Subject: Transfer switch for standby power sites

Hello,

We equip hospitals and waterworks with diesel standby sets. We need a floor-standing automatic transfer switch that moves a site's load from the utility to the generator and back, 300 a year. The supply is 480 V, 60 Hz, three-phase, 1,000 A continuous, and the neutral is not switched. It has to pass UL 1008, with 65 kA available behind our breakers.

The two sources must never be joined. The switch must stay where it is without control power, and a transfer may take 0.25 s at most, even at 80% voltage. With both sources isolated, one technician must be able to transfer by hand. It starts the engine when the utility sags, exercises it weekly, and gives our motor starters a signal to stay out during a transfer.

It stands outdoors in the rain (type 3R), in a space 1,400 mm wide, 650 deep and 1,900 high, handles included. Our trolley takes 300 kg. One feeder arrives through four existing 3 in conduits in the left side, in an upright row at 127 mm pitch; the lowest centre is 1,005 mm above the ground and 145 mm from the back. The other two feeders come up through the floor, where our electricians cut the entry. Each phase and neutral has up to four 750 kcmil cables, 25.3 mm over the conductor, and needs 400 mm of bending room beyond every terminal.

Technicians open the door with the mains on to change settings, so a finger must not reach a live 480 V part. The engine's two 24 V batteries must both be able to support the controls. Battery staff may not enter the mains compartment, so their wiring needs its own access.

We can pay about 14,000 dollars each.

Regards,
Purchasing, standby power

**Design reasoning**

**The cables set the height**

The load case that shapes the cabinet is not electrical. Every terminal takes four cables of 25.3 mm and wants 400 mm of free length beyond it. A lug with two tiers of two 26 mm bores is 72 wide. UL 1008 asks for 25.4 in air between phases, so the poles need at least 97.4. I take 100, which leaves 28 between lugs, and put a 3 mm laminate barrier in each gap.

With upright bars, the switch measures 628 from the upper lug ends to the lower ones: 274 above the shaft and 354 below. Adding 400 twice gives 1,428, which fits a cabinet 1,524 high on 152 legs. If I lay the bars sideways, the same 1,428 runs across the cabinet and exceeds the 1,400 of floor width before there is any wall. So the shaft is horizontal and the blades swing up and down.

The conduits enter on the left. I put the drive at that end of the shaft and keep 213 between wall and drive plate as a gutter. The feeder turns up there, past a small cover that stands 78 into it, and runs over the drive to the upper lugs.

**One shaft, so the sources can't meet**

Two interlocked contactors would do the job, but with six sets of moving contacts, two drives and an interlock whose failure joins the sources. One shaft with three double-throw blades needs half of that, and a blade can't be in two places. It swings 30 degrees each way. In the middle, more than 40 mm of air separate it from the fingers of either source. This choice serves the price most.

Each blade closes on eight main fingers of 6 x 10 copper, each with its own spring. A spring is squeezed 6.2 at about 4.3 N/mm, which gives 27 N a finger. Between the two banks sits one wider arcing finger, which makes first and breaks last, so the arc burns on tungsten-copper and spares the silver-tin oxide pads. Each source bar doubles back over its fingers. The currents in bar and fingers run in opposite directions and repel, so a fault presses the contacts shut.

Bars and blades are 60 x 10, or 1.7 A/mm² in full section. Some short places are tighter, among them these two. Eight spring pockets, 5.5 wide and 7 deep, cut the source bar to 600 - 308 = 292 mm², or 3.4 A/mm². The flexible tails total 8 x 25 + 35 = 235 mm², or 4.3 A/mm². Both are short and end in solid copper.

**One pull for both directions**

A gearmotor that turns 27 N m through 120 degrees in 0.25 s delivers 27 x 8.4 = 227 W, and needs a gear, a brake and reversing contacts. A solenoid does it with one coil. Its plunger pulls a crank of 32 on a heavy disc, through a link of 90, up to dead centre. A cam on the shaft cuts the coil just before that point, momentum carries the disc over, and the return spring pushes it down the other side. The next pull does the same in reverse. The stroke is only 20.4.

A track roller in the disc, 50 from its axle, drives a fork on the shaft 100 away. At each end the shaft stands at 30 degrees, and since 50/100 is the sine of 30, the roller's crank is square to the fork. Whatever the contacts push then goes straight through the axle and can't turn the disc. That holds the switch without power. The return spring adds 440 N x 33 mm = 14.5 N m toward the stop. A socket in the disc's rim takes a 300 mm hand lever.

Shaft, fork and axle are 42CrMo4, because a fault's peak puts about 680 N m on the shaft. On its 20 mm square that is 680,000 / (0.208 x 20³) = 409 MPa in shear, far beyond mild steel.

**Rain, fingers and batteries**

Back and sides are one folded sheet, so no upright seam faces the weather. A lip round the opening presses 3 into the door's 10 mm gasket, and a shield overhangs the door's top edge. The sheet is 2.5 thick. Cabinet, door and panel use over 6 m², so 4 mm would add 6 x 1.5 x 7.85 = 71 kg and leave no safe margin to the 300 kg limit.

Clear polycarbonate shrouds close each bay above and below the lugs, with knockouts for the cables. A laminate guard covers the front, and hoods cover relays, transformers and rectifier. The three circuit boards sit in a tray on the door, and their trimmers are reached through 7 mm holes in its cover. The battery wiring has its own box on the right wall, with breakers, a diode module that takes either battery, and a 24 to 12 V converter.

**Making 300 a year**

At this volume most sheet-metal parts are laser-cut and folded, which needs no tools of their own. The pole shells carry arcs and heat, so they are compression-moulded BMC. I shape them so that both halves are the same piece turned over: 1,800 a year come from one mould instead of 900 from each of two. The blade carriers follow the same rule. Splitter plates, 12,600 a year, are stamped. Bars are sawn and drilled, lugs are slices of one extrusion, and contact pads are pressed and sintered. I buy hinges, handle, bearings, track roller, limit switches, relays, transformers, fuses, braids and terminals.

Assembly starts with the body: weld and coat it, bolt on the side box and fill it. Braze the contacts and close each pole. Build the drive with its return spring held compressed, wind it to dead centre and pin it there with a 10 mm rod. Stack poles and barriers on the tie rods, add the fork and the pinned drive, then cam and switches. The switch goes onto the panel, the panel into the cabinet. Covers and doors follow.

**Against the brief**

- 1,000 A, 480 V: temperature rise to be tested. About 300 W over 5 m² of wall, at 5 W/m²K, suggests 12 K inside, to which the sun's heat has still to be added.
- UL 1008 and 65 kA: to be tested. Contact spots may melt locally at the peak, so the pads' welding current has to be worked out first. The shaft's square, at 409 MPa, is close to its limit of about 0.577 x 750 = 433 in shear, with no notch counted. It needs a sum that includes the notch, and a larger section or stronger steel if that fails.
- Sources never joined: met mechanically, by one blade a pole. That the arc dies before the blade lands on the other source is to be tested.
- Stays put without power: met, at both ends.
- 0.25 s: to be tested. I estimate 0.15 s with a hot coil at 80% voltage.
- Transfer by hand: provided for; the force is to be tested.
- Engine start and weekly exercise: to be tested with the boards.
- Motor starters: to be tested with the boards; a delay relay gives the signal. The switch can't rest in the middle, so motors are protected only if their starters are wired to it.
- Type 3R: to be tested, and it holds only once conduits fill the four holes and the small connector below them.
- Space: met, at 1,271 of 1,400 wide over fitting and lock, 584 of 650 deep over handle and lifting tabs, 1,722 of 1,900 high.
- 300 kg: estimated at 225 to 255 kg, to be weighed.
- Conduits: met, with four 91 mm holes 145 from the back, the lowest 1,005 above the ground, at 127 pitch. For the other two feeders the floor is plain sheet, which the electricians can cut.
- Cables: met, with four 26 mm bores in every lug.
- Bending room: met, with 441 at worst at the phases and 404 at the neutral lug that faces up. With the middle of the neutral plate 1,110 above the ground, that lug would have only 394, so the plate and its posts sit at 1,100.
- Finger safety with the door open: to be tested with a probe.
- Both batteries: met, by the diode module; each battery has a 10 A path to it, and the controls draw at most 1.6 A at 12 V, or about 1 A at 24 V. Separate access: met by the box's own door, but the installer still has to cut an entry for the battery cables into the box.
- Price: not costed; the parts and labour must be priced against the 14,000 dollars before release. The single shaft and coil, the shared mould and the untooled sheet serve it.

The cabinet must be anchored by the installer. Wind could swing the open door into a technician at work, so the door has a stay: a steel strap of 20 x 5 that lies along its inside, under two thumb screws. The technician swings the strap out and moves the far screw to a post behind the cabinet's lower flange, which locks the door at 100 degrees. A wind of 20 m/s presses the door with 240 Pa x 1.28 m² = 307 N, and the strap with 307 x 443 / 168 = 810 N; it would buckle at about 2,280 N. Once the strap is unscrewed from the post, the door can be lifted off.

design.py (build123d, millimetres) builds the pieces and their assembly, and ends with product, the parts list, where each made piece names the folder of its shop programs. Its other words: bodies: what moves as one, the first standing still; joins: how the copies of a body hold; joints: a tree, each at 0 in the pose drawn; stops: copies that meet at the end of a range; loops: pins that close a linkage; followers: pushed along until they touch; springs: their two ends; order: each copy with the way it comes from, and how far; show: about six seconds of the product at work; along: threaded on before the wire is fixed; slings: cloth or cord fast to two bodies; yearly: how many are made in a year; spec: the ratings, loads, sizes and flows of such a product; drives: what moves each axis; tools: tool points with their payload; harnesses: wires and cables with their ends, holds and runs, cut to length. Part 1 of 6:

FILE: design.py
"""Floor-standing automatic transfer switch, three poles and a solid neutral, 1,000 A, 480 V.

The door faces +x, the back wall lies on x = 0, y runs from the left wall to the right one."""
from collections import namedtuple
from functools import cache
from math import atan2, cos, degrees, radians, sin, sqrt, tan

from build123d import *


UP = (Align.CENTER, Align.CENTER, Align.MIN)
DOWN = (Align.CENTER, Align.CENTER, Align.MAX)
CLEAR = {3: 3.4, 4: 4.5, 5: 5.5, 6: 6.6, 8: 9, 10: 11, 12: 13.5}
CLINCH_HOLE, CLINCH_BODY = {4: 5.4, 5: 6.4}, {4: 7.9, 5: 8.7}  # of self-clinching nuts
COARSE = {3: 0.5, 4: 0.7, 5: 0.8, 6: 1, 8: 1.25, 10: 1.5, 12: 1.75, 20: 2.5}

# Enclosures; sheet is bent to an inside radius of one thickness
SHEET_T, THIN_T, PLATE_T = 2.5, 1.5, 5
SEAM = 0.2  # root gap of welded corners
EDGE_BREAK = 0.3  # cut edges are brushed to this before folding, and seams are dressed before coating; they are drawn square
Case = namedtuple("Case", "width depth height t flange lip")
CABINET = Case(914, 508, 1524, SHEET_T, 50, 15.5)  # flange and lip
BOX = Case(508, 308, 508, THIN_T, 25, 17.5)  # width, flange and lip
LEG_H, LEG_TOP, LEG_TOE, LEG_FOOT = 152, 122, 71, 76
LEG_HOLE_D, LEG_HOLE_IN, LEG_HOLE_UP = 10, 55, 27
ANCHOR_D, ANCHOR_PITCH, ANCHOR_IN = 14, 432, 41
ROOF_Z = LEG_H + CABINET.height
MID_Z = LEG_H + CABINET.height / 2
WALL_Y = CABINET.width / 2
SHIELD_W, SHIELD_FLAT, SHIELD_SLOPE, SHIELD_ANGLE, SHIELD_LEG = 892, 29, 30, 14, 17
TAB_W, TAB_RISE, TAB_LAP, TAB_R, TAB_PITCH, TAB_HOLE_D, TAB_HOLE_UP, TAB_T = 51, 46, 50, 12, 762, 11, 22, 3
CONDUIT_D, CONDUIT_X, CONDUIT_Z, CONDUIT_PITCH, CONDUITS = 91, 145, 1005, 127, 4
FITTING_THREAD, FITTING_PITCH, FITTING_HOLE, FITTING_SHANK = 26.4, 1.814, 27, 13  # 3/4 in conduit thread
CONNECTOR_D, CONNECTOR_L, CONNECTOR_X, CONNECTOR_Z = 30, 22, 86, 434
CLOSURE_AT, STUB_AT = (302, 250), (70, -228)
STUB_D, STUB_H, STUB_THREAD, STUB_HOLE = 15, 32, 12, 12.3
SEAL_T, SEAL_FITTED, CLOSURE_AF = 1.5, 1.2, 34  # washers under closure and stub
STUD_D, STUD_L, BODY_EARTH_AT, DOOR_EARTH_AT = 6, 12, (-424, 780), (-128, 30)  # clinch studs

# Door, hinges and three-point latch
DOOR_W, DOOR_H, DOOR_D, DOOR_GAP = 868, 1478, 22, 3
DOOR_X = CABINET.depth + DOOR_GAP + DOOR_D
GASKET_W, GASKET_T = 25, 10
HINGE_D, HINGE_L, HINGE_REACH, HINGE_FOOT, HINGE_PITCH = 14, 80, 9, 11, 655
HINGE_PIN_D, HINGE_PIN_L, HINGE_EDGE, HINGE_SLOT = 8, 16, 34, 3
HINGE_X, HINGE_Y = CABINET.depth + HINGE_REACH, -DOOR_W / 2 - HINGE_REACH
DOOR_SWING = 165
LABEL_W, LABEL_H, LABEL_T, LABEL_R, LABEL_Z = 381, 190, 0.5, 8, 1302
DEVICE_D, DEVICE_HOLE, DEVICE_Z = 12, 12.2, 1250
TEST_Y, LAMP_Y = -78, (-35, 3, 104)
TOGGLE_TILT, TOGGLE_BUSH, TOGGLE_PIVOT = 13, 9, 5
HANDLE_Y, HANDLE_D, HANDLE_BOSS, HANDLE_OUT, HANDLE_L, HANDLE_TURN = 380, 22, 19, 48, 90, 90
ROSE_L, ROSE_T, ROSE_SCREWS = 70, 4, 52
SPINDLE_D, SPINDLE_SQUARE = 12, 8
CAM_IN = DOOR_X - CABINET.depth + SHEET_T  # from the door's face to the back of the flange
CAM_REACH, CAM_W, CAM_CRANK, CAM_PIN_ANGLE, CAM_RAMP, CAM_RAMP_L = 46, 20, 18, 45, 4, 24
CAM_HUB, CAM_ARM, CAM_NOSE = 26, 16, 15  # only the ramp's part of the nose reaches the flange
ROD_SIDE, ROD_L, ROD_END, ROD_SHIM, ROD_EYE, ROD_THREAD = 10, 710, 8, 1, 6.2, 5
ROD_IN = CAM_IN + PLATE_T + ROD_SHIM + ROD_SIDE / 2
ROLLER_D, ROLLER_W = 2 * (ROD_IN - CAM_IN), 11.5
GUIDE_UP, GUIDE_W, GUIDE_FOOT, GUIDE_RIM = 660, 36, 28, 12
KEEPER_Y, KEEPER_L, KEEPER_H, KEEPER_PLAY = -370, 26, 80, 3
STAY_L, STAY_W, STAY_OUT, STAY_PAD, STAY_THREAD = 435, 20, 18, 30, 5  # between its holes; this length locks the door at 100 degrees
STAY_Y, STAY_POST_Y, STAY_Z = -143, -193, 220  # the post stands nearer the hinges than the stay, which so swings clear of it

# Board box on the door
TRAY_W, TRAY_H, TRAY_D, TRAY_Y, TRAY_Z = 300, 460, 61.5, 0, 960
TRAY_STUDS, TRAY_POST_L, COVER_T, COVER_HOLE = (260, 420), 60, 3, 7
GROMMET_HOLE, GROMMET_BORE, GROMMET_UP, GROMMET_ACROSS = 25, 19, 150, -20  # one in the side toward the hinges, one in the top
BOARD_T, BOARD_LIFT, BOARD_EDGE, BOARD_HOLE, STANDOFF_D = 1.6, 10, 6, 3.2, 4.2
BOARDS = {"Logic board": (220, 110, 0, 125), "Exerciser board": (125, 85, -30, 0), "Sensor board": (100, 100, -42, -125)}  # width, height, place
CONTROL_WAYS = "AC1 AC2 VS1 VS2 VA VB VC VN +12V TRANSFER PAUSE ON_NORMAL ON_STANDBY START1 START2 GND".split()  # of the control strip
DOOR_WAYS = "ON_NORMAL ON_STANDBY RUNNING TEST FAST GND GND GND GND NC".split()
SENSOR_WAYS, EXERCISER_WAYS, BATTERY_WAYS = "VA VB VC VN +12V GND NORMAL_OK NC".split(), "+12V GND EXERCISE NO_TRANSFER".split(), ["+9V", "GND"]
Header = namedtuple("Header", "ways x y turn")  # Micro-Fit, upright; on its board, from the middle
HEADERS = {
    "Logic board": {"J1": Header(CONTROL_WAYS, 92, 8, 90), "J2": Header(DOOR_WAYS, 20, 44, 0), "J3": Header(SENSOR_WAYS, 66, -44, 0), "J4": Header(EXERCISER_WAYS, 30, -44, 0)},
    "Exerciser board": {"J1": Header(EXERCISER_WAYS, 0, 31, 0), "J2": Header(BATTERY_WAYS, -50, 12, 0)},
    "Sensor board": {"J1": Header(SENSOR_WAYS, 24, 38, 0)},
}
TRIMMERS = {"Logic board": [(-88 + 17 * k, 42) for k in range(5)], "Sensor board": [(-30, -24), (-8, -24)]}
EXERCISE_SWITCHES, FINGER_HOLE = [(43, -24), (43, 24)], 30  # all are reached through the cover
BATTERY_AT, BATTERY_SCREWS, CONTACT_T, HOLDER_WALL, RIVET_D = (85, 0), 66, 0.5, 1.5, 3
BATTERY_W, BATTERY_L, BATTERY_T, BATTERY_CASE, BATTERY_POLES = 26.5, 48.5, 17.5, 46.2, 12.7  # 6LR61

# Back panel
PANEL_W, PANEL_H, PANEL_D, PANEL_STUDS = 800, 1370, 20, (740, 655)
HOIST_D, HOIST_PITCH, HOIST_EDGE = 25, 110, 40  # holes for the hoist's hooks
COLLAR_D, COLLAR_H, COLLAR_THREAD, COLLAR_STUD_L, COLLAR_HOLE = 22, 25, 10, 18, 12
COLLAR_SPIGOT = COLLAR_HOLE - 0.1
RELIEF_DEPTH, RELIEF_L = 1.2, 3  # behind turned threads
PANEL_X = SHEET_T + COLLAR_H + SHEET_T

# Poles. In the switch's own frame x points out of the panel, y up, and z along the shaft to the drive.
SHAFT_OUT, SHAFT_Y, SHAFT_Z = 130, 30, 950
POLE_PITCH, BARRIER_T, DRAFT, FINE_DRAFT = 100, 3, 1, 0.6
SHELL_D = (POLE_PITCH - BARRIER_T) / 2
SHELL_BACK, SHELL_FRONT, SHELL_END, SHELL_WALL, SHELL_FLOOR, SHELL_R = -106, 176, 126, 5, 4, 12
SHELL_FILLET, WEB_FILLET, RIB_FILLET = SHELL_WALL / 2, 3, 1.5  # inside corners: at the floor, upright, and at the low ribs' roots
SHELL_PLAY, WINDOW_DRAFT = 0.1, 3  # the mould's halves shut on each other at this draft, in the walls' openings
WEB_T, BED_W, BED_L, SADDLE_L, SADDLE_W, SADDLE_Y, KERB_W, KERB_H = 6, 34, 16, 22, 7, 30, 6, 5  # ribs in the shell
VENT_W, VENT_D, VENT_PITCH, VENTS, VENT_Y = 3.6, 34, 12, 5, 36  # of each arc chute; they widen to 7.2 at the parting
REAR_RODS, FRONT_RODS, PILLARS = ([(x, s * 96) for s in (1, -1)] for x in (-26, 160, 60))  # the pillars stand clear of the manual handle's sweep
TIE_RODS = REAR_RODS + FRONT_RODS
TIE_D, TIE_L, SHORT_TIE_L, SLEEVE_D, TIE_BOSS_D = 8, 450, 340, 11, 28
SWING = 30  # of the shaft, each way from the middle
BAR_W, BAR_T, BAR_R, BAR_KEY = 60, 10, 12, 3
SOURCE_X, SOURCE_END, LOAD_X, LOAD_END = 45, 210, -76, 290  # front faces and outer ends of the bars
LOAD_START, KEY_AT, KEY_W = -SHELL_END - 6, SHELL_END - (SHELL_WALL + 1) / 2, SHELL_WALL + 0.4  # the load bar's free end, and the bars' notches
NEMA_HOLE, NEMA_EDGE, NEMA_PITCH = 14.3, 16, 44.45  # NEMA two-hole pad
NEMA_HOLES = (NEMA_EDGE, NEMA_EDGE + NEMA_PITCH)
SENSE_AT, TOP_SENSE_AT, TOP_SENSE_L = (-NEMA_EDGE - NEMA_PITCH / 2, 14), (26, 0), 10
LUG_W, LUG_TONGUE, LUG_T, LUG_STEP, LUG_BORE, LUG_DEPTH, LUG_PITCH, LUG_SCREW = 72, 76, 12, 32, 26, 38, 34, 20
LUG_ROWS = ((0, 1, 2), (3, 5, 7), (4, 6, 8))  # load, normal, standby
TAPS = {"ta": 0, "tb": 1, "na": 3, "sa": 4, "nb": 5, "sb": 6, "nc": 7, "n": 9}  # control wires of load, normal, standby and neutral, and their lugs
LUG_TIERS = ((71, 100), (17, 46))  # height of the bores and of the top; the upper cables pass over the lower screws
LUG_SCREW_L = 25  # it clamps 1/0 to 750 kcmil
BRACE_W, BRACE_T, BRACE_L, BRACE_AT, BRACE_PAD, BRACE_RELIEF = 32, 16, 306, 18, 44, 3
BRACE_THREAD, BRACE_THREAD_L, BRACE_PLAY = 10, 22, 1
GUARD_X, GUARD_FLANGE, GUARD_SCREW_OUT, GUARD_SCREWS, GUARD_RIM = 200, 20, 13, 160, 12
SHROUD_T, SHROUD_GAP, SHROUD_RIM, SHROUD_PLAY = 2, 11, 11, 0.5
SHROUD_LOW, SHROUD_HIGH = -LOAD_END - 2 * LUG_STEP - SHROUD_GAP, SOURCE_END + 2 * LUG_STEP + SHROUD_GAP  # the shrouds that close each bay beyond its lugs
SHROUD_BACK, SHROUD_WALL, SHROUD_SHELF = 6 - SHAFT_OUT, 4, 145  # the upper one goes on behind its lug and over the load bar's free end
SHROUD_W, SHROUD_TAB, SHROUD_TAB_PITCH = POLE_PITCH - BARRIER_T - SHROUD_PLAY, 10, 16
PRONG_L, PRONG_GAP, PRONG_HEAD, PRONG_BARB = 12, 3, 3, 1.1  # 2% of strain as a tab snaps in
SHROUD_SLOT = (SHROUD_TAB - 1.3, SHROUD_T + SHROUD_PLAY)  # between its centres, and its width
SHROUD_TABS = {SHROUD_LOW: (-90, 30, 160), SHROUD_HIGH: (36, 160), SHROUD_SHELF: (-90,)}
SHROUD_VENT_X, SHROUD_VENT_L, SHROUD_VENT_W, SHROUD_VENT_PITCH, TAP_NOTCH, TAP_NOTCH_AT = 171, 66, 6, 10, (24, 11), 197
KNOCKOUTS, KNOCKOUT_BRIDGE = (20, 30), 3  # for insulated cables to 350 and to 750 kcmil
GUARD_LOW, GUARD_HIGH = SHROUD_LOW - SHROUD_RIM, SHROUD_HIGH + SHROUD_RIM  # also the barriers' ends
BLADE_HEEL, BLADE_TIP, BLADE_KEY_AT, BLADE_PLAY = 36, 120, 63, 0.1
Spring = namedtuple("Spring", "d wire free coils pocket notch")  # and its seats in bar and finger
Seat = namedtuple("Seat", "width depth")
Contact = namedtuple("Contact", "r width wipe pad crown spring")  # of a finger: its pad's radius from the shaft, its fall in degrees, its pad's length and crown
MAIN = Contact(98, 6, 3, 16, 0.6, Spring(5.3, 0.85, 22.7, 14, Seat(5.5, 7), Seat(6.5, 7.5)))  # wipe 3.1; 13 N on each finger as it touches, 27 N closed
ARCING = Contact(115, 9, 8, 10, 1, Spring(8.5, 1, 28.5, 10.5, Seat(9, 8), Seat(12, 6.5)))  # wipe 6; 14 and 28 N. It makes and breaks while the mains stand 2 apart
MOVING_L, MOVING_T, HORN_L, HORN_W = 18, 3, 12, 11
PAD_T, PAD_RIM = 3.5, 2
BANK, FINGER_PLAY, FINGER_T, FINGER_H, FINGER_GAP = 4, 0.3, 10, 18, 2  # a bank of main fingers on each side of the arcing finger
FINGER_PITCH = MAIN.width + FINGER_PLAY
BANKS = [s * (ARCING.width + FINGER_PLAY + BANK * FINGER_PITCH) / 2 for s in (-1, 1)]
FINGER_BACK, FINGER_BOSS = 12, 7  # from the pivot
PIVOT_R, PIVOT_D, PIVOT_L, FINGER_EYE, PIVOT_BOSS_D = 158, 8, 80, 8.1, 22
BAR_FACE = BAR_T / 2 + MOVING_T + PAD_T + FINGER_T + FINGER_GAP  # of the source bar, from the closed blade's middle plane
PIVOT_AT = (PIVOT_R, BAR_FACE - FINGER_GAP - FINGER_BACK)
BAR_TIP = PIVOT_R + FINGER_BOSS
SHUNT_PLAY, SHUNT_T, SHUNT_R, SHUNT_LAP, SHUNT_BOW = 0.4, 6, 4, 11, 9
RUNNER_L, RUNNER_W, RUNNER_TONGUE, RUNNER_STOP, RUNNER_SLOPE, RUNNER_NOTCH, ARC_T = 45, BAR_W + 0.1, 4.5, 36, 15, ARCING.width + 2, 2
RUNNER_SCREWS, RUNNER_THREAD, RUNNER_THREAD_L = 20, 5, 10
SPRING_INSET = 0.3  # of each bank's springs toward the middle; it keeps a wall between the outer pocket and the bar's edge
HUB_D, CARRIER_R, CARRIER_IN, CARRIER_OUT, CARRIER_SCREW, CARRIER_SCREW_L = 44, 78, 27, 35.5, (58, 31), 80
CARRIER_SIDE = ((CARRIER_R + 1, 10, 20), (CARRIER_R - 2, 27, 10), (67, 39, 5), (46, 39, 10), (-26, 22, 20))  # half its outline, with radii
CARRIER_SHOULDER = ((50, 4), (57, 4), (57, 23), (69, 23), (69, 4), (CARRIER_R, 4), (CARRIER_R - 3, 26), (66, 38), (50, 38))
CARRIER_PLAY = 0.3  # along the shaft, at each end
HUB_HOLE, BARRIER_HOLE = HUB_D + 2, SLEEVE_D + 0.2
HUB_SLEEVE_D, HUB_SLEEVE_BORE, HUB_SLEEVE_L = HUB_D + 3, HUB_D + 0.2, 2 * CARRIER_IN - 0.4
BRAID_W, BRAID_T, FERRULE_T, FERRULE_L, FERRULE_AT, FERRULE_PITCH = 50, 6, 8, 28, 70, 26
BRAID_CROWN, BRAID_SAG, BRAID_KNEE, BRAID_LIFT = 60, 12, (18, -31), -44  # the bends of its slack and of its drawn leg
SPLITTER_ANGLES = [6 + 3.5 * k for k in range(7)]
SPLITTER_IN, SPLITTER_OUT, SPLITTER_W, SPLITTER_TAB, STAKE_H, STAKE_SPREAD = 114, 150, 80, 16, 2.2, 1.5
CHEEK_IN, CHEEK_OUT, CHEEK_FROM, CHEEK_ANGLE, CHEEK_T = 111, 158, 5, 29, 2
BAFFLE_X, BAFFLE_H, BAFFLE_HOLE, BAFFLE_PITCH, BAFFLE_COLUMNS = 165, 62, 5, 9, 8

# Frame, shaft and drive
STACK = 1.5 * POLE_PITCH + BARRIER_T / 2  # from the middle pole to each frame plate
STACK_PLAY = 0.8  # twice the scatter of six shells and four barriers together
FRAME_END, FRAME_FOOT, FOOT_HOLE_OUT, DRIVE_TOP = SHELL_END, 42, 27, 290
RIGHT_FOOT_HOLES, DRIVE_FOOT_HOLES, FOOT_STUD_D, FOOT_STUD_L = (-112, 112), (-112, 112, 260), 8, 20
EAR_X, EAR_W, EAR_RISE, EAR_L, EAR_ANGLE, DRIVE_HOIST_AT = 65, 50, 16, 60, 45, (12, 262)  # the switch hangs upright from these two holes
DRIVE_GAP, SPACER_D, SPACER_BORE, SLEEVE_BORE, SLEEVE_L = 110, 16, TIE_D + 2, TIE_D + 0.4, 2 * STACK - STACK_PLAY
OUTER_Z = STACK + PLATE_T + DRIVE_GAP
PILLAR_D, PILLAR_THREAD, PILLAR_THREAD_L, PILLAR_SINK, TAP_RUNOUT = 16, 6, 18, 13.6, 6
SHAFT_AF, JOURNAL_D, JOURNAL_PLAY, SHAFT_FLATS, SHAFT_THREAD, SHAFT_THREAD_L = 27, 25, 0.04, 20, 12, 16
CARRIER_AF, CARRIER_CORE = SHAFT_AF + 0.06, SHAFT_AF - 1  # as broached for the shaft's milled flats, and the cored hole at its narrow end
BUSH_D, BUSH_L, BUSH_FLANGE_D, BUSH_FLANGE_T, BUSH_PRESS = 28, 11.5, 35, 1.5, 0.04
SEAT_Z = STACK + 10.5  # where the flats begin
FORK_T, FORK_L, FORK_W = 12, 92, 60
WEIGHT_X, WEIGHT_D, WEIGHT_Z, WEIGHT_T, WEIGHT_RECESS, RECESS_D = 100, 160, SEAT_Z + FORK_T + 1.5, 28, 4, 36
WEIGHT_HUB_D, WEIGHT_L = 36, 44  # over its hub: the overhung roller needs long bearings
NEEDLE_BORE, NEEDLE_D, NEEDLE_L, THRUST_D, THRUST_T = 20, 26, 20, 28, 1  # HK 2020, and shim rings DIN 988
THROW = 90 - SWING  # of the weight each way; there its crank stands square to the fork and locks it
DRIVE_R = WEIGHT_X * sin(radians(SWING))
TRACK_D, TRACK_W, TRACK_RACE, TRACK_RIB, TRACK_STUD, TRACK_STUD_L, TRACK_PLAIN = 22, 12, 13, (17.5, 0.6), 10, 23, 11  # track roller KRV 22
TRACK_PITCH = 1
FORK_ROOT, FORK_SLOT, LEAD_IN = WEIGHT_X - DRIVE_R - 1, TRACK_D + 0.1, 1
STOP_R, STOP_D, STOP_SPIGOT, STOP_PLAY, BUFFER_D, HORN_R = 68, 20, 12, 0.5, 44, 5
STOP_THREAD, STOP_THREAD_L = 8, 20
HOLD_AT, HOLD_D = (-45, 40), 10.2  # from the axle: a rod of 10 through drive frame and weight holds the drive at dead centre while it is fitted
STOP_ARC, STOP_END = THROW - degrees(STOP_PLAY / STOP_R), DRIVE_GAP / 2 + PLATE_T - 0.5
AXLE_D, AXLE_TIP_D, AXLE_SPIGOT, AXLE_THREAD, AXLE_THREAD_L, SPIGOT_PLAY = 32, 14, 20, 12, 28, 0.04
AXLE_NECK, AXLE_GROOVE, AXLE_SHOULDER = -0.5, WEIGHT_RECESS - THRUST_T - 0.1, WEIGHT_L + THRUST_T + 0.1  # from the weight's face
AXLE_TIP, AXLE_END = STACK - WEIGHT_Z + 0.5, OUTER_Z - WEIGHT_Z + PLATE_T - 0.5
CIRCLIP_GROOVE = (19, 1.3)  # DIN 471
CRANK_R, LINK_L, LINK_W, LINK_T, LINK_PIN_D, LINK_SHIM = 32, 90, 22, 8, 10, 1.5
WRIST_PIN_L, PRESS, LINK_EYE, CRANK_THREAD = 32, 0.03, LINK_PIN_D + 0.03, 8
CLEVIS_W, CLEVIS_TOP = LINK_T + 0.6, LINK_W / 2 + 2
LINK_Z = WEIGHT_Z + WEIGHT_T + LINK_SHIM + LINK_T / 2
CRANK_AT = (WEIGHT_X + CRANK_R * sin(radians(THROW)), CRANK_R * cos(radians(THROW)))
WRIST_Y = CRANK_AT[1] + sqrt(LINK_L**2 - (CRANK_AT[0] - WEIGHT_X) ** 2)
STROKE = CRANK_R + LINK_L - WRIST_Y
PLUNGER_D, PLUNGER_TAIL, PLUNGER_SEAT, PLUNGER_L, PLUNGER_CONE, PLUNGER_COLLAR = 40, 12, 22, 153, 10, 60
RETURN_D, RETURN_WIRE, RETURN_FREE, RETURN_COILS = 56, 5, 128, 6  # 440 N at rest; 15 N m on the weight where the contacts take 9.5
YOKE_Y, YOKE_T, YOKE_R, YOKE_W, YOKE_GAP, YOKE_L, YOKE_BOLTS = 198, 10, 12, 120, 104, 100, (56, 30)
YOKE_H, YOKE_BACK, YOKE_THREAD = YOKE_GAP + 2 * YOKE_T, LINK_Z - OUTER_Z, 8
LINER_D, LINER_BORE, LINER_FLANGE, LINER_TOP, LINER_NOSE = 44, 40.3, 3, 79, 46
RETURN_L = YOKE_Y - LINER_FLANGE - WRIST_Y - PLUNGER_SEAT
CORE_SOCKET = WRIST_Y + STROKE + PLUNGER_L + 1 - (YOKE_Y + YOKE_H - YOKE_T)  # the plunger's cone stops 1 short of it
CORE_RIM, CORE_THREAD = CORE_SOCKET - PLUNGER_CONE + 1, 12
BOBBIN_D, BOBBIN_BARREL, BOBBIN_FLANGE, BOBBIN_BOSS, BOBBIN_BORE = 88, 49, 3, 66, LINER_D + 0.2
CUSHION_D, CUSHION_T, CUSHION_GAP = BOBBIN_BOSS, 3, 2  # a sponge ring holds the coil still in the bent yoke
BOBBIN_L = YOKE_GAP - CUSHION_GAP
COIL_D, COIL_L, COIL_WRAP, COIL_TURNS, COIL_WIRE = 78, 84, 1, 3000, 0.56  # 42 ohm
COIL_AMPS = 0.6  # rms of a pulse of 3.5 A2 s, six times a minute
LEVER_D, LEVER_L, LEVER_TIP_D, LEVER_TIP_L, LEVER_SOCKET = 16, 300, 14, 30, 14.5  # the manual handle
CAM_T, CAM_BASE, CAM_LOBE, CAM_ROOT_R, CAM_PLAY = 20, 32, 36, 6, 0.05  # the lift spans the switches' pretravel and its scatter
FLAG_L, FLAG_W, FLAG_HUB, FLAG_TIP, FLAG_T = 130, 14, 38, 18, 3
SHAFT_SHOULDER, SHAFT_NECKS = STACK - BUSH_FLANGE_T - STACK_PLAY / 2, {1: SEAT_Z + FORK_T - 0.5, -1: SEAT_Z + CAM_T + FLAG_T - 0.3}  # drive end, cam end
LOBES, LOBE_RAMP = ((112, 27), (220, 6), (328, 8)), 11  # of the switch cam, in degrees: middle and half width
MICRO_L, MICRO_H, MICRO_T, MICRO_HOLES, MICRO_SCREW = 49.2, 24, 17.5, ((-12.7, -2), (12.7, -2)), 4  # full-size basic switch
MICRO_COMMON, MICRO_OPEN, MICRO_CLOSED, MICRO_TAB_L = -20, 0, 20, 10  # its tabs
MICRO_SHROUD, MICRO_POCKET = (52, 15, 8.5), (9.5, 15, 5.5)  # an insulated receptacle fills each pocket
MICRO_HINGE, MICRO_ROLLER, MICRO_ROLLER_D, MICRO_FREE, MICRO_SWING, MICRO_PRESSED = (-20, 14), (26, 7.5), 9.5, 9.5, 14.1, 9.1
SWITCHES = {"standby limit": (76, False), "normal limit": (148, True), "neutral limit": (220, False), "standby auxiliary": (292, False), "normal auxiliary": (4, True)}  # angle, pressed
SWITCH_PAD_D, SWITCH_PAD_BORE, SWITCH_PAD_T = 172, 2 * CAM_LOBE + 4, 3

# Neutral, earth and controls on the panel; places are (y, z)
NEUTRAL_AT, NEUTRAL_W, NEUTRAL_H, INSULATOR_H, INSULATOR_PITCH = (328, 1100), 150, 210, 60, 90
INSULATOR_D, RIB_D, RIB_ROOT, RIB_TIP, RIB_PITCH, INSULATOR_STUD_L = 36, 48, 9, 5, 16, 16
INSERT_AF, INSERT_L, INSERT_THREAD, INSERT_THREAD_L, INSERT_DRILLED, INSERT_GROOVE = 17, 25, 10, 17, 20, (15, 10, 14)  # groove: diameter, from, to
NEUTRAL_LUGS = ((0, 1), (-38, -1), (38, -1))  # place across the plate, and up or down
EARTH_AT, EARTH_L, EARTH_W, EARTH_H, EARTH_WAYS, EARTH_PITCH, EARTH_BORE, EARTH_BOLTS = (180, 300), 300, 20, 30, 12, 20, 13, 272
EARTH_BORE_UP, EARTH_THREAD, EARTH_SCREW_L = 11, 12, 20
CLIP_Y, CLIP_Z, CLIP_T, CLIP_BORE = 365, (480, 660), 0.6, LEVER_D - 0.8
HAT_FOOT = 20
Unit = namedtuple("Unit", "y z turn pitch")  # pitch: between its two M4 screws
STRIP_PITCH, STRIP_W, STRIP_WAYS = 11, 28, {"Control strip": 16, "Drive strip": 12, "Interface strip": 8, "Start strip": 4}
STRIP_SCREWS = {name: ways * STRIP_PITCH + 18 for name, ways in STRIP_WAYS.items()}
FUSE_POLES, FUSE_PITCH, FUSE_H, FUSE_SCREWS = 4, 17.5, 76, 82
DISCONNECT_POLES, DISCONNECT_SHOULDER, DISCONNECT_NOSE, DISCONNECT_D = 2, 40, 45, 56  # as high as a fuse block, its poles at the same pitch
# The four conduits bring one feeder, which rises left of the drive and passes over it to the upper lugs; the other two come up through the floor.
# Toggles, disconnect and normal fuses stand above that cableway; the standby fuses stand below it, and so do the relays and transformers, under a cover.
TOP_ROW, LEFT_COLUMN = 1525, -325
CONTROLS = {
    "Transfer relay": [Unit(LEFT_COLUMN, 500, 0, 64)],
    "Delay relay": [Unit(LEFT_COLUMN, 430, 0, 64)],
    "Control strip": [Unit(60, 1490, 180, STRIP_SCREWS["Control strip"])],
    "Start strip": [Unit(-200, 300, 0, STRIP_SCREWS["Start strip"])],
    "Control transformer": [Unit(LEFT_COLUMN, z, 0, 72) for z in (640, 570)],
    "Interface transformer": [Unit(-195, z, 0, 54) for z in (620, 560, 500)],
    "Coil resistor": [Unit(-274, 570, 90, 180)],
    "Fuse block": [Unit(-150, TOP_ROW, 0, FUSE_SCREWS), Unit(-200, 760, 0, FUSE_SCREWS)],
    "Disconnect": [Unit(-230, TOP_ROW, 0, 47)],
}
BRACKET_AT, BRACKET_W, BRACKET_SPAN, BRACKET_H, BRACKET_TOGGLES = (-320, TOP_ROW), 70, 60, 48, 34
CLEAT_SPAN, CLEAT_H = 96, 72
CLEATS = [Unit(y, z, turn, CLEAT_SPAN + HAT_FOOT) for y, z, turn in ((LEFT_COLUMN, 1195, 90), (-240, 1325, 0))]  # just behind the conduits' bores
Hood = namedtuple("Hood", "span width height")  # its two feet stand at the ends of the span
CONTROL_HOOD, RECTIFIER_HOOD, HOOD_GAP, HOOD_FOOT_W = Hood(290, 272, 118), Hood(64, 104, 78), 6, 50
CONTROL_COVER, RECTIFIER_COVER = Unit(-262, 535, 90, CONTROL_HOOD.span + HAT_FOOT), Unit(93, 165, 90, RECTIFIER_HOOD.span + HAT_FOOT)  # on the panel, and on the drive plate
TRUNK_NOTCHES, BRIDGE_NOTCH, BRIDGE_NOTCH_AT = {1: (22, 26), -1: (11, 15)}, (11, 17), 18  # width and height, where wires leave the covers
HOOD_VENTS, HOOD_VENT_W, HOOD_VENT_L, HOOD_VENT_AT = 8, 4, 50, (-70, 55)
INTERFACE_AT, INTERFACE_W, INTERFACE_SPAN, INTERFACE_H, INTERFACE_SCREWS = (-183, 560), 190, 100, 65, 120
INTERFACE_STRIP_AT = (INTERFACE_AT[0] - 24, INTERFACE_AT[1])  # its wires fan out inside the control cover
TIE_MOUNT = 28
Tie = namedtuple("Tie", "y z turn out", defaults=(0, 9))  # the bundle's turn from upright, and the height of its middle
TRUNK_Y, TRUNK_Z, DOOR_LOOM_Z, LOW_TAPS_Z, THICK_OUT, TRUNK_OUT = -381, 1420, 1385, 805, 13, 15
PANEL_TIES = {
    "trunk 1": Tie(TRUNK_Y, 410),
    **{f"trunk {k}": Tie(TRUNK_Y, z, 0, TRUNK_OUT) for k, z in enumerate((545, 645, 745, 830, 950, 1080, 1205, 1330), 2)},
    **{f"interface {k}": Tie(unit.y + 42, unit.z - 30, 0, 10) for k, unit in enumerate(CONTROLS["Interface transformer"], 1)},
    **{f"normal {phase}": Tie(SHAFT_Y + k * POLE_PITCH - 75, 1130, 90) for k, phase in enumerate("abc", -1)},
    **{f"standby {phase}": Tie(SHAFT_Y + k * POLE_PITCH, LOW_TAPS_Z, 90) for k, phase in enumerate("ab", -1)},
    **{f"top {k}": Tie(y, TRUNK_Z, 90, TRUNK_OUT) for k, y in enumerate((-320, -195, -40), 1)},
    **{f"door {k}": Tie(y, DOOR_LOOM_Z, 90, 10) for k, y in enumerate((-290, -40), 1)},
    "top 4": Tie(220, TRUNK_Z, 90), "fuses": Tie(-85, 1500, 0, 11), "taps": Tie(-150, 1332, 0, 10),
    "start": Tie(-290, 355, 90), "right": Tie(-TRUNK_Y, 1330), "rise": Tie(200, 1220, 0, 11), "cross 1": Tie(80, 1270, 90, 11), "cross 2": Tie(-160, 1270, 90, 11),
}
DOOR_TIES = {"bond": Tie(-340, 1050), "hinge": Tie(-340, 1130, 90, 10), "tray": Tie(-230, 1130, 90, 10), "lamp": Tie(50, 1215, 90)}
WALL_TIES = {-1: [Tie(60, 1430, 0, 10), Tie(150, 1480, 90, 10), Tie(360, 1480, 90, 10), Tie(450, 1420, 0, 10)], 1: [Tie(220, 1200, 90)]}  # on the left and the right wall, from the back
DRIVE_TIES, RING_R, RING_LEAD, RING_OUT = [Tie(160, 125, 0, 11), Tie(0, 170, 90, 11)], 108, -58, 11  # outside and inside the drive frame, and round the switches
DRIVE_STRIP_AT, RECTIFIER_AT, VARISTOR_AT = (155, 0), (65, 160), (100, 160)  # on the drive plate, in front of the conduits' mouths

# Side box; places on its panel are (right, up) from the middle
BOX_X, BOX_Z, BOX_DOOR_D = 287, 1115, 20
BOX_FACE = BOX.depth + DOOR_GAP + BOX_DOOR_D
BOX_PLUGS, PLUG_HOLE, PLUG_D = 470, 13, 24
BOX_BOLTS, BOX_STUDS, BOX_PANEL, NIPPLE_AT, NIPPLE_ROOM = (300, 400), 390, 430, (-70, -205), 56
BOX_HINGE_PITCH, BOX_HINGE_OUT, BOX_HINGE_LEAF, BOX_SWING = 340, 7.3, 18, 180
BOX_GASKET_W, BOX_GASKET_T, LOCK_AT, LOCK_D = 15, 6, -198, 22
BOX_EARTH_AT, BOX_DOOR_EARTH_AT = (-90, 255), (180, 90)  # studs: up and out on the hinge wall, right and up on the door
TONGUE_L, TONGUE_W, TONGUE_T, TONGUE_RAMP = 45, 20, 4, 2.5
TONGUE_IN = BOX_FACE - BOX.depth + BOX.t
DUCT_W, DUCT_H, DUCT_WALL, DUCT_PITCH, DUCT_SLOT, DUCT_SLOTS, DUCT_L, DUCT_CORNER = 28, 50, 1.5, 21.5, 8, 14, 320, (145, -30)
SUPPLY_AT, SUPPLY_W, SUPPLY_H, SUPPLY_D, SUPPLY_EAR = (78, 110), 77, 120, 105, 17
MODULE_AT, MODULE_W, MODULE_H, MODULE_D = (-40, 46), 100, 118, 24
MODULE_WALL, MODULE_FLOOR, MODULE_EAR, MODULE_SCREWS = 3.5, 3, 15, 106
DIODE_DOWN, DIODE_W, DIODE_H, DIODE_PITCH = 24, 50, 44, 16  # the block that stands out of the potting, and its tabs
RAIL_AT, RAIL_L, RAIL_H, RAIL_FOOT, RAIL_SCREWS, TERMINALS, TERMINALS_FROM, END_SCREW_L = (15, -138), 250, 7.5, 5.5, 200, 10, 28, 25
RAIL_TIE = Tie(-15, -198, 90)  # between the rail and the nipple
Device = namedtuple("Device", "width height depth nose shoulder")
TERMINAL, BREAKER, END_STOP = Device(6.2, 47.7, 42, 33.4, 31.5), Device(17.8, 85, 68, 45, 44), Device(9.5, 44, 16, 20, 10)


def polar(r, angle):
    return r * cos(radians(angle)), r * sin(radians(angle))


def corners(w, h):
    return [(sx * w / 2, sy * h / 2) for sx in (-1, 1) for sy in (-1, 1)]


def mirrored(*points):
    """The points and, backwards, their images across the x axis."""
    return [*points, *[(x, -y, *r) for x, y, *r in reversed(points) if y]]


def outline(*points):
    """A polygon; a third number at a corner is its radius."""
    with BuildSketch() as shape:
        Polygon(*[p[:2] for p in points], align=None)
        for x, y, *radius in points:
            if radius:
                fillet(shape.vertices().sort_by_distance((x, y))[0], radius[0])
    return shape.sketch


def sharp_corners(wire):
    """The vertices at which a closed wire doesn't run on smoothly."""
    edges = wire.order_edges()
    return [wire.vertices().sort_by_distance(a @ 1)[0] for a, b in zip(edges, edges[1:] + edges[:1]) if (a % 1).get_angle(b % 0) > 1]


def folded(t, r, *line):
    """The section of a sheet of thickness t, folded along its middle line to the inside radius r."""
    ways = [degrees(atan2(b[1] - a[1], b[0] - a[0])) for a, b in zip(line, line[1:])]
    left, right = [], []
    for (x, y), before, after in zip(line, ways[:1] + ways, ways + ways[-1:]):
        bend = (after - before + 180) % 360 - 180
        dx, dy = polar(t / 2 / cos(radians(bend / 2)), before + bend / 2 + 90)
        left.append((x + dx, y + dy, r + t * (bend < 0)) if bend else (x + dx, y + dy))
        right.append((x - dx, y - dy, r + t * (bend > 0)) if bend else (x - dx, y - dy))
    return outline(*right, *reversed(left))


def turned(*profile):
    """A round piece from its half section, as (radius, z)."""
    with BuildPart() as piece:
        with BuildSketch(Plane.XZ):
            add(outline(*profile))
        revolve(axis=Axis.Z)
    return piece.part


def tube(outer, bore, length):
    with BuildPart() as piece:
        Cylinder(outer / 2, length, align=UP)
        Hole(bore / 2)
    return piece.part


def block(length, width, height):
    with BuildPart() as piece:
        Box(length, width, height, align=UP)
    return piece.part


def pan(w, h, depth, t):
    """A tray with its outer face on z = 0 and four flanges toward -z, lapped at the corners for welding."""
    with BuildPart() as tray:
        for plane, across, along, lap in ((Plane.XZ, w, h, h), (Plane.YZ, h, w, w - 2 * (t + SEAM))):
            side = (across - t) / 2
            with BuildSketch(plane):
                add(folded(t, t, (-side, -depth), (-side, -t / 2), (side, -t / 2), (side, -depth)))
            extrude(amount=along / 2 - 2.5 * t, both=True)  # the bends stop short of the corner, which relieves them
            with BuildSketch(plane):
                with Locations((-side, -depth), (side, -depth)):
                    Rectangle(t, depth - 2.5 * t, align=(Align.CENTER, Align.MIN))
            extrude(amount=lap / 2, both=True)
    return tray.part


def hat(span, height, width):
    """A top-hat bracket of thin sheet that stands on z = 0, its feet along x."""
    side, foot, top = (span - THIN_T) / 2, span / 2 + HAT_FOOT, height - THIN_T / 2
    with BuildPart() as bracket:
        with BuildSketch(Plane.XZ):
            add(folded(THIN_T, THIN_T, (-foot, THIN_T / 2), (-side, THIN_T / 2), (-side, top), (side, top), (side, THIN_T / 2), (foot, THIN_T / 2)))
        extrude(amount=width / 2, both=True)
    return bracket.part


def wrapper(case):
    """Back and sides of an enclosure, with the front flanges and the lips that the gasket closes on."""
    t = case.t
    side, face, lip = (case.width - t) / 2, case.depth - t / 2, case.width / 2 - case.flange + t / 2
    with BuildPart() as shell:
        with BuildSketch():
            add(folded(t, t, *mirrored((case.depth + case.lip, lip), (face, lip), (face, side), (t / 2, side))))
        extrude(amount=case.height)
        with Locations((case.depth, 0, 0), (case.depth, 0, case.height)):
            Box(4 * case.lip, 2 * lip + 3 * t, 2 * (case.flange - t), mode=Mode.SUBTRACT)  # the lips end at the opening's corners
    return shell.part


def end_plate(case):
    """Floor or, turned over, roof of an enclosure, with its share of flange and lip."""
    t = case.t
    opening, face, lip = case.width / 2 - case.flange - SEAM, case.depth - t / 2, case.flange - t / 2
    with BuildPart() as plate:
        with BuildSketch():
            with Locations((case.depth / 2, 0)):
                RectangleRounded(case.depth - 2 * t, case.width - 2 * t, t)
            with Locations((case.depth, 0)):
                Rectangle(5 * t, 2 * opening + 6 * t, mode=Mode.SUBTRACT)  # leaves a relief at each end of the bend
        extrude(amount=t)
        with BuildSketch(Plane.XZ):
            add(folded(t, t, (case.depth - 4 * t, t / 2), (face, t / 2), (face, lip), (case.depth + case.lip, lip)))
        extrude(amount=opening + 2 * t, both=True)
        with Locations(*[(case.depth, s * (opening + 2 * t), case.flange - 2 * t) for s in (-1, 1)]):
            Box(4 * case.lip, 4 * t, 3 * t, align=UP, mode=Mode.SUBTRACT)
    return plate.part


def front(y, z, x):
    """A frame that looks out of the door: x to the right, y up."""
    return Plane.YZ.offset(x).location * Pos(y, z)


FLIP = Rot(180, 0, 0)
BLADE = Rot(0, 0, SWING)  # the closed blade in its pole
FINGER = BLADE * Pos(*PIVOT_AT)  # and a finger that it has lifted
RUNNER = FINGER * Rot(0, 0, MAIN.wipe) * Pos(-RUNNER_STOP, FINGER_BACK - FINGER_T) * Rot(0, 0, -MAIN.wipe - RUNNER_SLOPE)  # the edge on which open main fingers rest


def along_blade(u, v):
    """A point of the pole, u along the closed blade from the shaft and v across it."""
    return tuple((BLADE * Pos(u, v)).position)[:2]


def switch_seat(angle):
    """A microswitch whose free roller meets the cam's base circle at this angle."""
    roller = (Pos(*MICRO_HINGE) * Rot(0, 0, MICRO_FREE) * Pos(*MICRO_ROLLER)).position
    return Rot(0, 0, angle) * Pos(CAM_BASE + MICRO_ROLLER_D / 2, 0) * Rot(0, 0, 90) * Pos(-roller)


def screw_pair(unit):
    dy, dz = polar(unit.pitch / 2, unit.turn)
    return [(unit.y - dy, unit.z - dz), (unit.y + dy, unit.z + dz)]


def board_holes(name):
    """A standoff at each corner, and two more along a long board."""
    w, h, *_ = BOARDS[name]
    return corners(w - 2 * BOARD_EDGE, h - 2 * BOARD_EDGE) + [(0, s * (h / 2 - BOARD_EDGE)) for s in (-1, 1) if w > 150]


def gasket_frame(case):
    """Width and height of the lip's middle line."""
    return case.width - 2 * case.flange + case.t, case.height - 2 * case.flange + case.t


# Hole patterns that two pieces share
PANEL_STUD_AT = [(s * PANEL_STUDS[0] / 2, MID_Z + k * PANEL_STUDS[1]) for s in (-1, 1) for k in (-1, 0, 1)]
FOOT_STUD_AT = [(SHAFT_Y + STACK + FOOT_HOLE_OUT, SHAFT_Z + v) for v in RIGHT_FOOT_HOLES] + [(SHAFT_Y - OUTER_Z - FOOT_HOLE_OUT, SHAFT_Z + v) for v in DRIVE_FOOT_HOLES]
INSULATOR_AT = screw_pair(Unit(*NEUTRAL_AT, 0, INSULATOR_PITCH))
NEUTRAL_HOLE_AT = [(u, way * (NEUTRAL_H / 2 - v)) for u, way in NEUTRAL_LUGS for v in NEMA_HOLES]
EARTH_BOLT_AT = screw_pair(Unit(*EARTH_AT, 0, EARTH_BOLTS))
CONTROL_SCREW_AT = [p for units in CONTROLS.values() for unit in units for p in screw_pair(unit)]
CLIP_AT = [(CLIP_Y, z) for z in CLIP_Z]
INTERFACE_FEET = [(s * (INTERFACE_SPAN + HAT_FOOT) / 2, k * INTERFACE_SCREWS / 2) for s, k in ((-1, -1), (-1, 1), (1, 0))]  # the right one is below the barrier
HAT_SCREW_AT = screw_pair(Unit(*BRACKET_AT, 90, BRACKET_SPAN + HAT_FOOT)) + [(INTERFACE_AT[0] + u, INTERFACE_AT[1] + v) for u, v in INTERFACE_FEET]
CLEAT_SCREW_AT = [p for unit in CLEATS for p in screw_pair(unit)]
INTERFACE_SCREW_AT = screw_pair(Unit(*INTERFACE_STRIP_AT, 90, STRIP_SCREWS["Interface strip"]))
PANEL_CLINCH_AT = CONTROL_SCREW_AT + HAT_SCREW_AT + CLEAT_SCREW_AT + CLIP_AT + screw_pair(CONTROL_COVER)
STANDOFF_AT = [(u + du, v + dv) for name, (_, _, u, v) in BOARDS.items() for du, dv in board_holes(name)]
BATTERY_SCREW_AT = screw_pair(Unit(*BATTERY_AT, 90, BATTERY_SCREWS))
RUNNER_SCREW_AT = [along_blade(PIVOT_R - back, BAR_FACE + BAR_T / 2) for back in (RUNNER_SCREWS, 0)]
BRACE_WINDOW_AT = [(x - BRACE_T / 2, s * (end + BRACE_AT)) for x, end, s in ((LOAD_X, LOAD_END, -1), (SOURCE_X, SOURCE_END, 1), (SOURCE_X, SOURCE_END, -1))]
SHROUD_SLOT_AT = [(x + s * SHROUD_TAB_PITCH / 2, y) for y, tabs in SHROUD_TABS.items() for x in tabs for s in (-1, 1)]
GUARD_SCREW_AT = corners(GUARD_SCREWS, 2 * (STACK + PLATE_T + GUARD_SCREW_OUT))
SWITCH_SCREW_AT = [tuple((switch_seat(angle) * Pos(*hole)).position)[:2] for angle, _ in SWITCHES.values() for hole in MICRO_HOLES]

YOKE_BOLT_AT = [(WEIGHT_X + u, YOKE_Y + YOKE_H / 2 + v) for u, v in corners(*YOKE_BOLTS)]
DRIVE_SCREW_AT = [*screw_pair(Unit(*DRIVE_STRIP_AT, 90, STRIP_SCREWS["Drive strip"])), RECTIFIER_AT, VARISTOR_AT]
DRIVE_TAPPED_AT = DRIVE_SCREW_AT + screw_pair(RECTIFIER_COVER)
DUCTS = [Unit(DUCT_CORNER[0] - DUCT_L / 2 - 1, DUCT_CORNER[1] - DUCT_W / 2, 0, DUCT_L - 60), Unit(DUCT_CORNER[0] + DUCT_W / 2, 8, 90, DUCT_L - 60)]
DUCT_SCREW_AT = [p for unit in DUCTS for p in screw_pair(unit)]
SUPPLY_SCREW_AT = screw_pair(Unit(*SUPPLY_AT, 90, SUPPLY_H + SUPPLY_EAR))
MODULE_SCREW_AT = screw_pair(Unit(*MODULE_AT, 0, MODULE_SCREWS))
RAIL_SCREW_AT = screw_pair(Unit(*RAIL_AT, 0, RAIL_SCREWS))
BOX_CLINCH_AT = {4: DUCT_SCREW_AT + RAIL_SCREW_AT, 5: SUPPLY_SCREW_AT + MODULE_SCREW_AT}


# Cabinet

def make_wrapper():
    with BuildPart() as shell:
        add(wrapper(CABINET))
        with BuildSketch(Plane.XZ.offset(WALL_Y)):
            with Locations(*[(CONDUIT_X, CONDUIT_Z + k * CONDUIT_PITCH - LEG_H) for k in range(CONDUITS)]):
                Circle(CONDUIT_D / 2)  # 3 in conduit
            with Locations((CONNECTOR_X, CONNECTOR_Z - LEG_H)):
                Circle(FITTING_HOLE / 2)
        extrude(amount=-SHEET_T, mode=Mode.SUBTRACT)
        with BuildSketch(Plane.XZ.offset(-WALL_Y)):  # bolts and nipple of the side box
            with Locations((BOX_X, BOX_Z + BOX.height / 2 - LEG_H)):
                with Locations(*corners(*BOX_BOLTS)):
                    Circle(CLEAR[8] / 2)
                with Locations((-NIPPLE_AT[0], NIPPLE_AT[1])):
                    Circle(FITTING_HOLE / 2)
        extrude(amount=SHEET_T, mode=Mode.SUBTRACT)
        with BuildSketch(Plane.YZ):
            with Locations(*[(y, z - LEG_H) for y, z in PANEL_STUD_AT]):
                Circle(COLLAR_HOLE / 2)
        extrude(amount=SHEET_T, mode=Mode.SUBTRACT)
        with BuildSketch(Plane.YZ.offset(CABINET.depth)):
            with Locations((HINGE_Y, (CABINET.height - HINGE_EDGE - 1) / 2)), GridLocations(0, HINGE_PITCH, 1, 3):
                Rectangle(HINGE_SLOT, HINGE_EDGE + SEAM)  # slots that set the hinges in line
            with Locations((BODY_EARTH_AT[0], BODY_EARTH_AT[1] - LEG_H)):
                Circle(STUD_D / 2)
        extrude(amount=-SHEET_T, mode=Mode.SUBTRACT)
    return shell.part


def make_floor():
    return end_plate(CABINET)


def make_roof():
    with BuildPart() as roof:
        add(end_plate(CABINET))
        for (x, y), d in ((CLOSURE_AT, FITTING_HOLE), (STUB_AT, STUB_HOLE)):
            with Locations((x, -y)):
                Hole(d / 2)
    return roof.part


def make_leg():
    """x runs from back to front, y up, and the web's outer face lies on z = 0."""
    top = LEG_H / 2
    with BuildPart() as leg:
        add(pan(CABINET.depth, LEG_H, LEG_TOP, SHEET_T))
        with Locations((0, 0, -LEG_FOOT)):
            Box(CABINET.depth - 2 * SHEET_T, LEG_H, LEG_TOP, align=DOWN, mode=Mode.SUBTRACT)
        with BuildSketch(Plane.YZ.offset(-CABINET.depth / 2), Plane.YZ.offset(CABINET.depth / 2 - SHEET_T)):
            Polygon((-top, -LEG_TOE), (-top, -LEG_TOP), (top, -LEG_TOP), align=None)  # the ends taper to the floor
        extrude(amount=SHEET_T, mode=Mode.SUBTRACT)
        with BuildSketch(Plane.YZ):
            with Locations((LEG_HOLE_UP - top, -LEG_HOLE_IN)):
                Circle(LEG_HOLE_D / 2)
        extrude(amount=CABINET.depth, both=True, mode=Mode.SUBTRACT)
        with BuildSketch(Plane.XZ):
            with Locations((-ANCHOR_PITCH / 2, -ANCHOR_IN), (ANCHOR_PITCH / 2, -ANCHOR_IN)):
                Circle(ANCHOR_D / 2)
        extrude(amount=top, mode=Mode.SUBTRACT)
    return leg.part


def make_drip_shield():
    half = SHEET_T / 2
    out, drop = polar(SHIELD_SLOPE, SHIELD_ANGLE)
    with BuildPart() as shield:
        with BuildSketch(Plane.XZ):
            add(folded(SHEET_T, SHEET_T, (half, -SHIELD_LEG), (half, -half), (SHIELD_FLAT, -half), (SHIELD_FLAT + out, -half - drop)))
        extrude(amount=SHIELD_W / 2, both=True)
    return shield.part


def make_lifting_tab():
    with BuildPart() as tab:
        with BuildSketch():
            add(outline((-TAB_W / 2, -TAB_LAP, 3), (TAB_W / 2, -TAB_LAP, 3), (TAB_W / 2, TAB_RISE, TAB_R), (-TAB_W / 2, TAB_RISE, TAB_R)))
            with Locations((0, TAB_HOLE_UP)):
                Circle(TAB_HOLE_D / 2, mode=Mode.SUBTRACT)
        extrude(amount=TAB_T)
    return tab.part


def make_collar_stud():
    """Its spigot finds the hole in the wall, where it is plug-welded."""
    r, collar, spigot, top = COLLAR_THREAD / 2, COLLAR_D / 2, COLLAR_SPIGOT / 2, COLLAR_H + COLLAR_STUD_L
    return turned((0, -THIN_T), (spigot, -THIN_T), (spigot, 0), (collar, 0), (collar, COLLAR_H), (r - RELIEF_DEPTH, COLLAR_H), (r - RELIEF_DEPTH, COLLAR_H + RELIEF_L),
                  (r, COLLAR_H + RELIEF_L), (r, top - 1), (r - 1, top), (0, top))


def make_back_panel():
    holes = ((COLLAR_THREAD + 2, PANEL_STUD_AT), (FOOT_STUD_D, FOOT_STUD_AT), (CLEAR[8], EARTH_BOLT_AT), (INSERT_THREAD, INSULATOR_AT), (CLINCH_HOLE[4], PANEL_CLINCH_AT))
    with BuildPart() as panel:
        add(pan(PANEL_W, PANEL_H, PANEL_D, SHEET_T))
        for d, places in holes:
            with Locations(*[(y, z - MID_Z) for y, z in places]):
                Hole(d / 2)
        with Locations((0, PANEL_H / 2 - HOIST_EDGE)), GridLocations(HOIST_PITCH, 0, 2, 1):
            Hole(HOIST_D / 2)
    return panel.part


# Door

def make_door():
    with BuildPart() as door:
        add(pan(DOOR_W, DOOR_H, DOOR_D, SHEET_T))
        with Locations(*[(y, DEVICE_Z - MID_Z) for y in (TEST_Y, *LAMP_Y)]):
            Hole(DEVICE_HOLE / 2)
        with Locations((HANDLE_Y, 0)):
            Hole(SPINDLE_D / 2 + 0.5)
            with Locations((0, -ROSE_SCREWS / 2), (0, ROSE_SCREWS / 2)):
                Hole(CLEAR[4] / 2)
        with Locations((-DOOR_W / 2, (HINGE_EDGE + 1) / 2, HINGE_X - DOOR_X)), GridLocations(0, HINGE_PITCH, 1, 3):
            Box(2 * SHEET_T, HINGE_EDGE + SEAM, HINGE_SLOT, mode=Mode.SUBTRACT)  # for the hinges' tongues
    return door.part


def make_label():
    with BuildPart() as label:
        with BuildSketch():
            RectangleRounded(LABEL_W, LABEL_H, LABEL_R)
            with Locations(*[(y, DEVICE_Z - LABEL_Z) for y in (TEST_Y, *LAMP_Y)]):
                Circle(DEVICE_HOLE / 2, mode=Mode.SUBTRACT)
        extrude(amount=LABEL_T)
    return label.part


def make_latch_cam():
    """The tongue closes behind the right flange; the two arms push the rods out."""
    with BuildPart() as cam:
        with BuildSketch():
            add(outline((0, -CAM_W / 2), (CAM_REACH, -CAM_W / 2, 8), (CAM_REACH, CAM_RAMP_L, 5), (CAM_REACH - CAM_NOSE, CAM_RAMP_L, 5), (CAM_REACH / 2, CAM_W / 2), (0, CAM_W / 2)))
            SlotCenterToCenter(2 * CAM_CRANK, CAM_ARM, rotation=CAM_PIN_ANGLE)
            Circle(CAM_HUB / 2)
            Rectangle(SPINDLE_SQUARE + 0.1, SPINDLE_SQUARE + 0.1, mode=Mode.SUBTRACT)
            with PolarLocations(CAM_CRANK, 2, CAM_PIN_ANGLE):
                Circle(ROD_THREAD / 2, mode=Mode.SUBTRACT)  # tapped
        extrude(amount=PLATE_T)
        with BuildSketch(Plane.YZ.offset(CAM_REACH)):
            Polygon((0, PLATE_T), (CAM_RAMP_L, PLATE_T - CAM_RAMP), (CAM_RAMP_L, PLATE_T), align=None)  # the ramp that draws the door onto its gasket
        extrude(amount=-CAM_REACH / 2, mode=Mode.SUBTRACT)
    return cam.part


def make_latch_rod():
    with BuildPart() as rod:
        with Locations((0, ROD_L / 2)):
            Box(ROD_SIDE, ROD_L + 2 * ROD_END, ROD_SIDE)
        Hole(ROD_EYE / 2)
        with Locations(Pos(0, ROD_L) * Rot(0, 90, 0)):
            Hole(ROD_THREAD / 2)  # tapped for the roller's screw
    return rod.part


def make_latch_roller():
    r = ROLLER_D / 2
    return turned((ROD_EYE / 2, 0), (r - 1, 0), (r, 1), (r, ROLLER_W - 1), (r - 1, ROLLER_W), (ROD_EYE / 2, ROLLER_W))


def make_rod_guide():
    """Its foot lies on the door at z = 0, and the rod runs along y."""
    rod = SHEET_T - ROD_IN
    with BuildPart() as guide:
        with BuildSketch(Plane.YZ.offset(GUIDE_RIM)):
            add(folded(SHEET_T, SHEET_T, (-GUIDE_FOOT, -SHEET_T / 2), (0, -SHEET_T / 2), (0, rod - GUIDE_RIM)))
        extrude(amount=-GUIDE_W)
        with Locations((GUIDE_RIM / 2, 0)):
            Box(GUIDE_RIM, 2 * GUIDE_FOOT, GASKET_T + 4, align=DOWN, mode=Mode.SUBTRACT)  # room for the gasket
        with Locations((0, 0, rod)):
            Box(ROD_SIDE + 0.6, 2 * SHEET_T, ROD_SIDE + 0.6, mode=Mode.SUBTRACT)
    return guide.part


def make_door_keeper():
    """It reaches round the gasket to just under the roof's lip, so that the shut door can't be lifted off its pins. The door is at x = 0."""
    gasket, low = -GASKET_T - 2, KEEPER_PLAY - GASKET_W / 2
    with BuildPart() as keeper:
        with BuildSketch():
            add(outline((0, -KEEPER_H), (0, low), (gasket, low, 1), (gasket, 0, 2), (-KEEPER_L, 0, 4), (-KEEPER_L, low, 4), (gasket, -KEEPER_H, 4)))
        extrude(amount=PLATE_T)
    return keeper.part
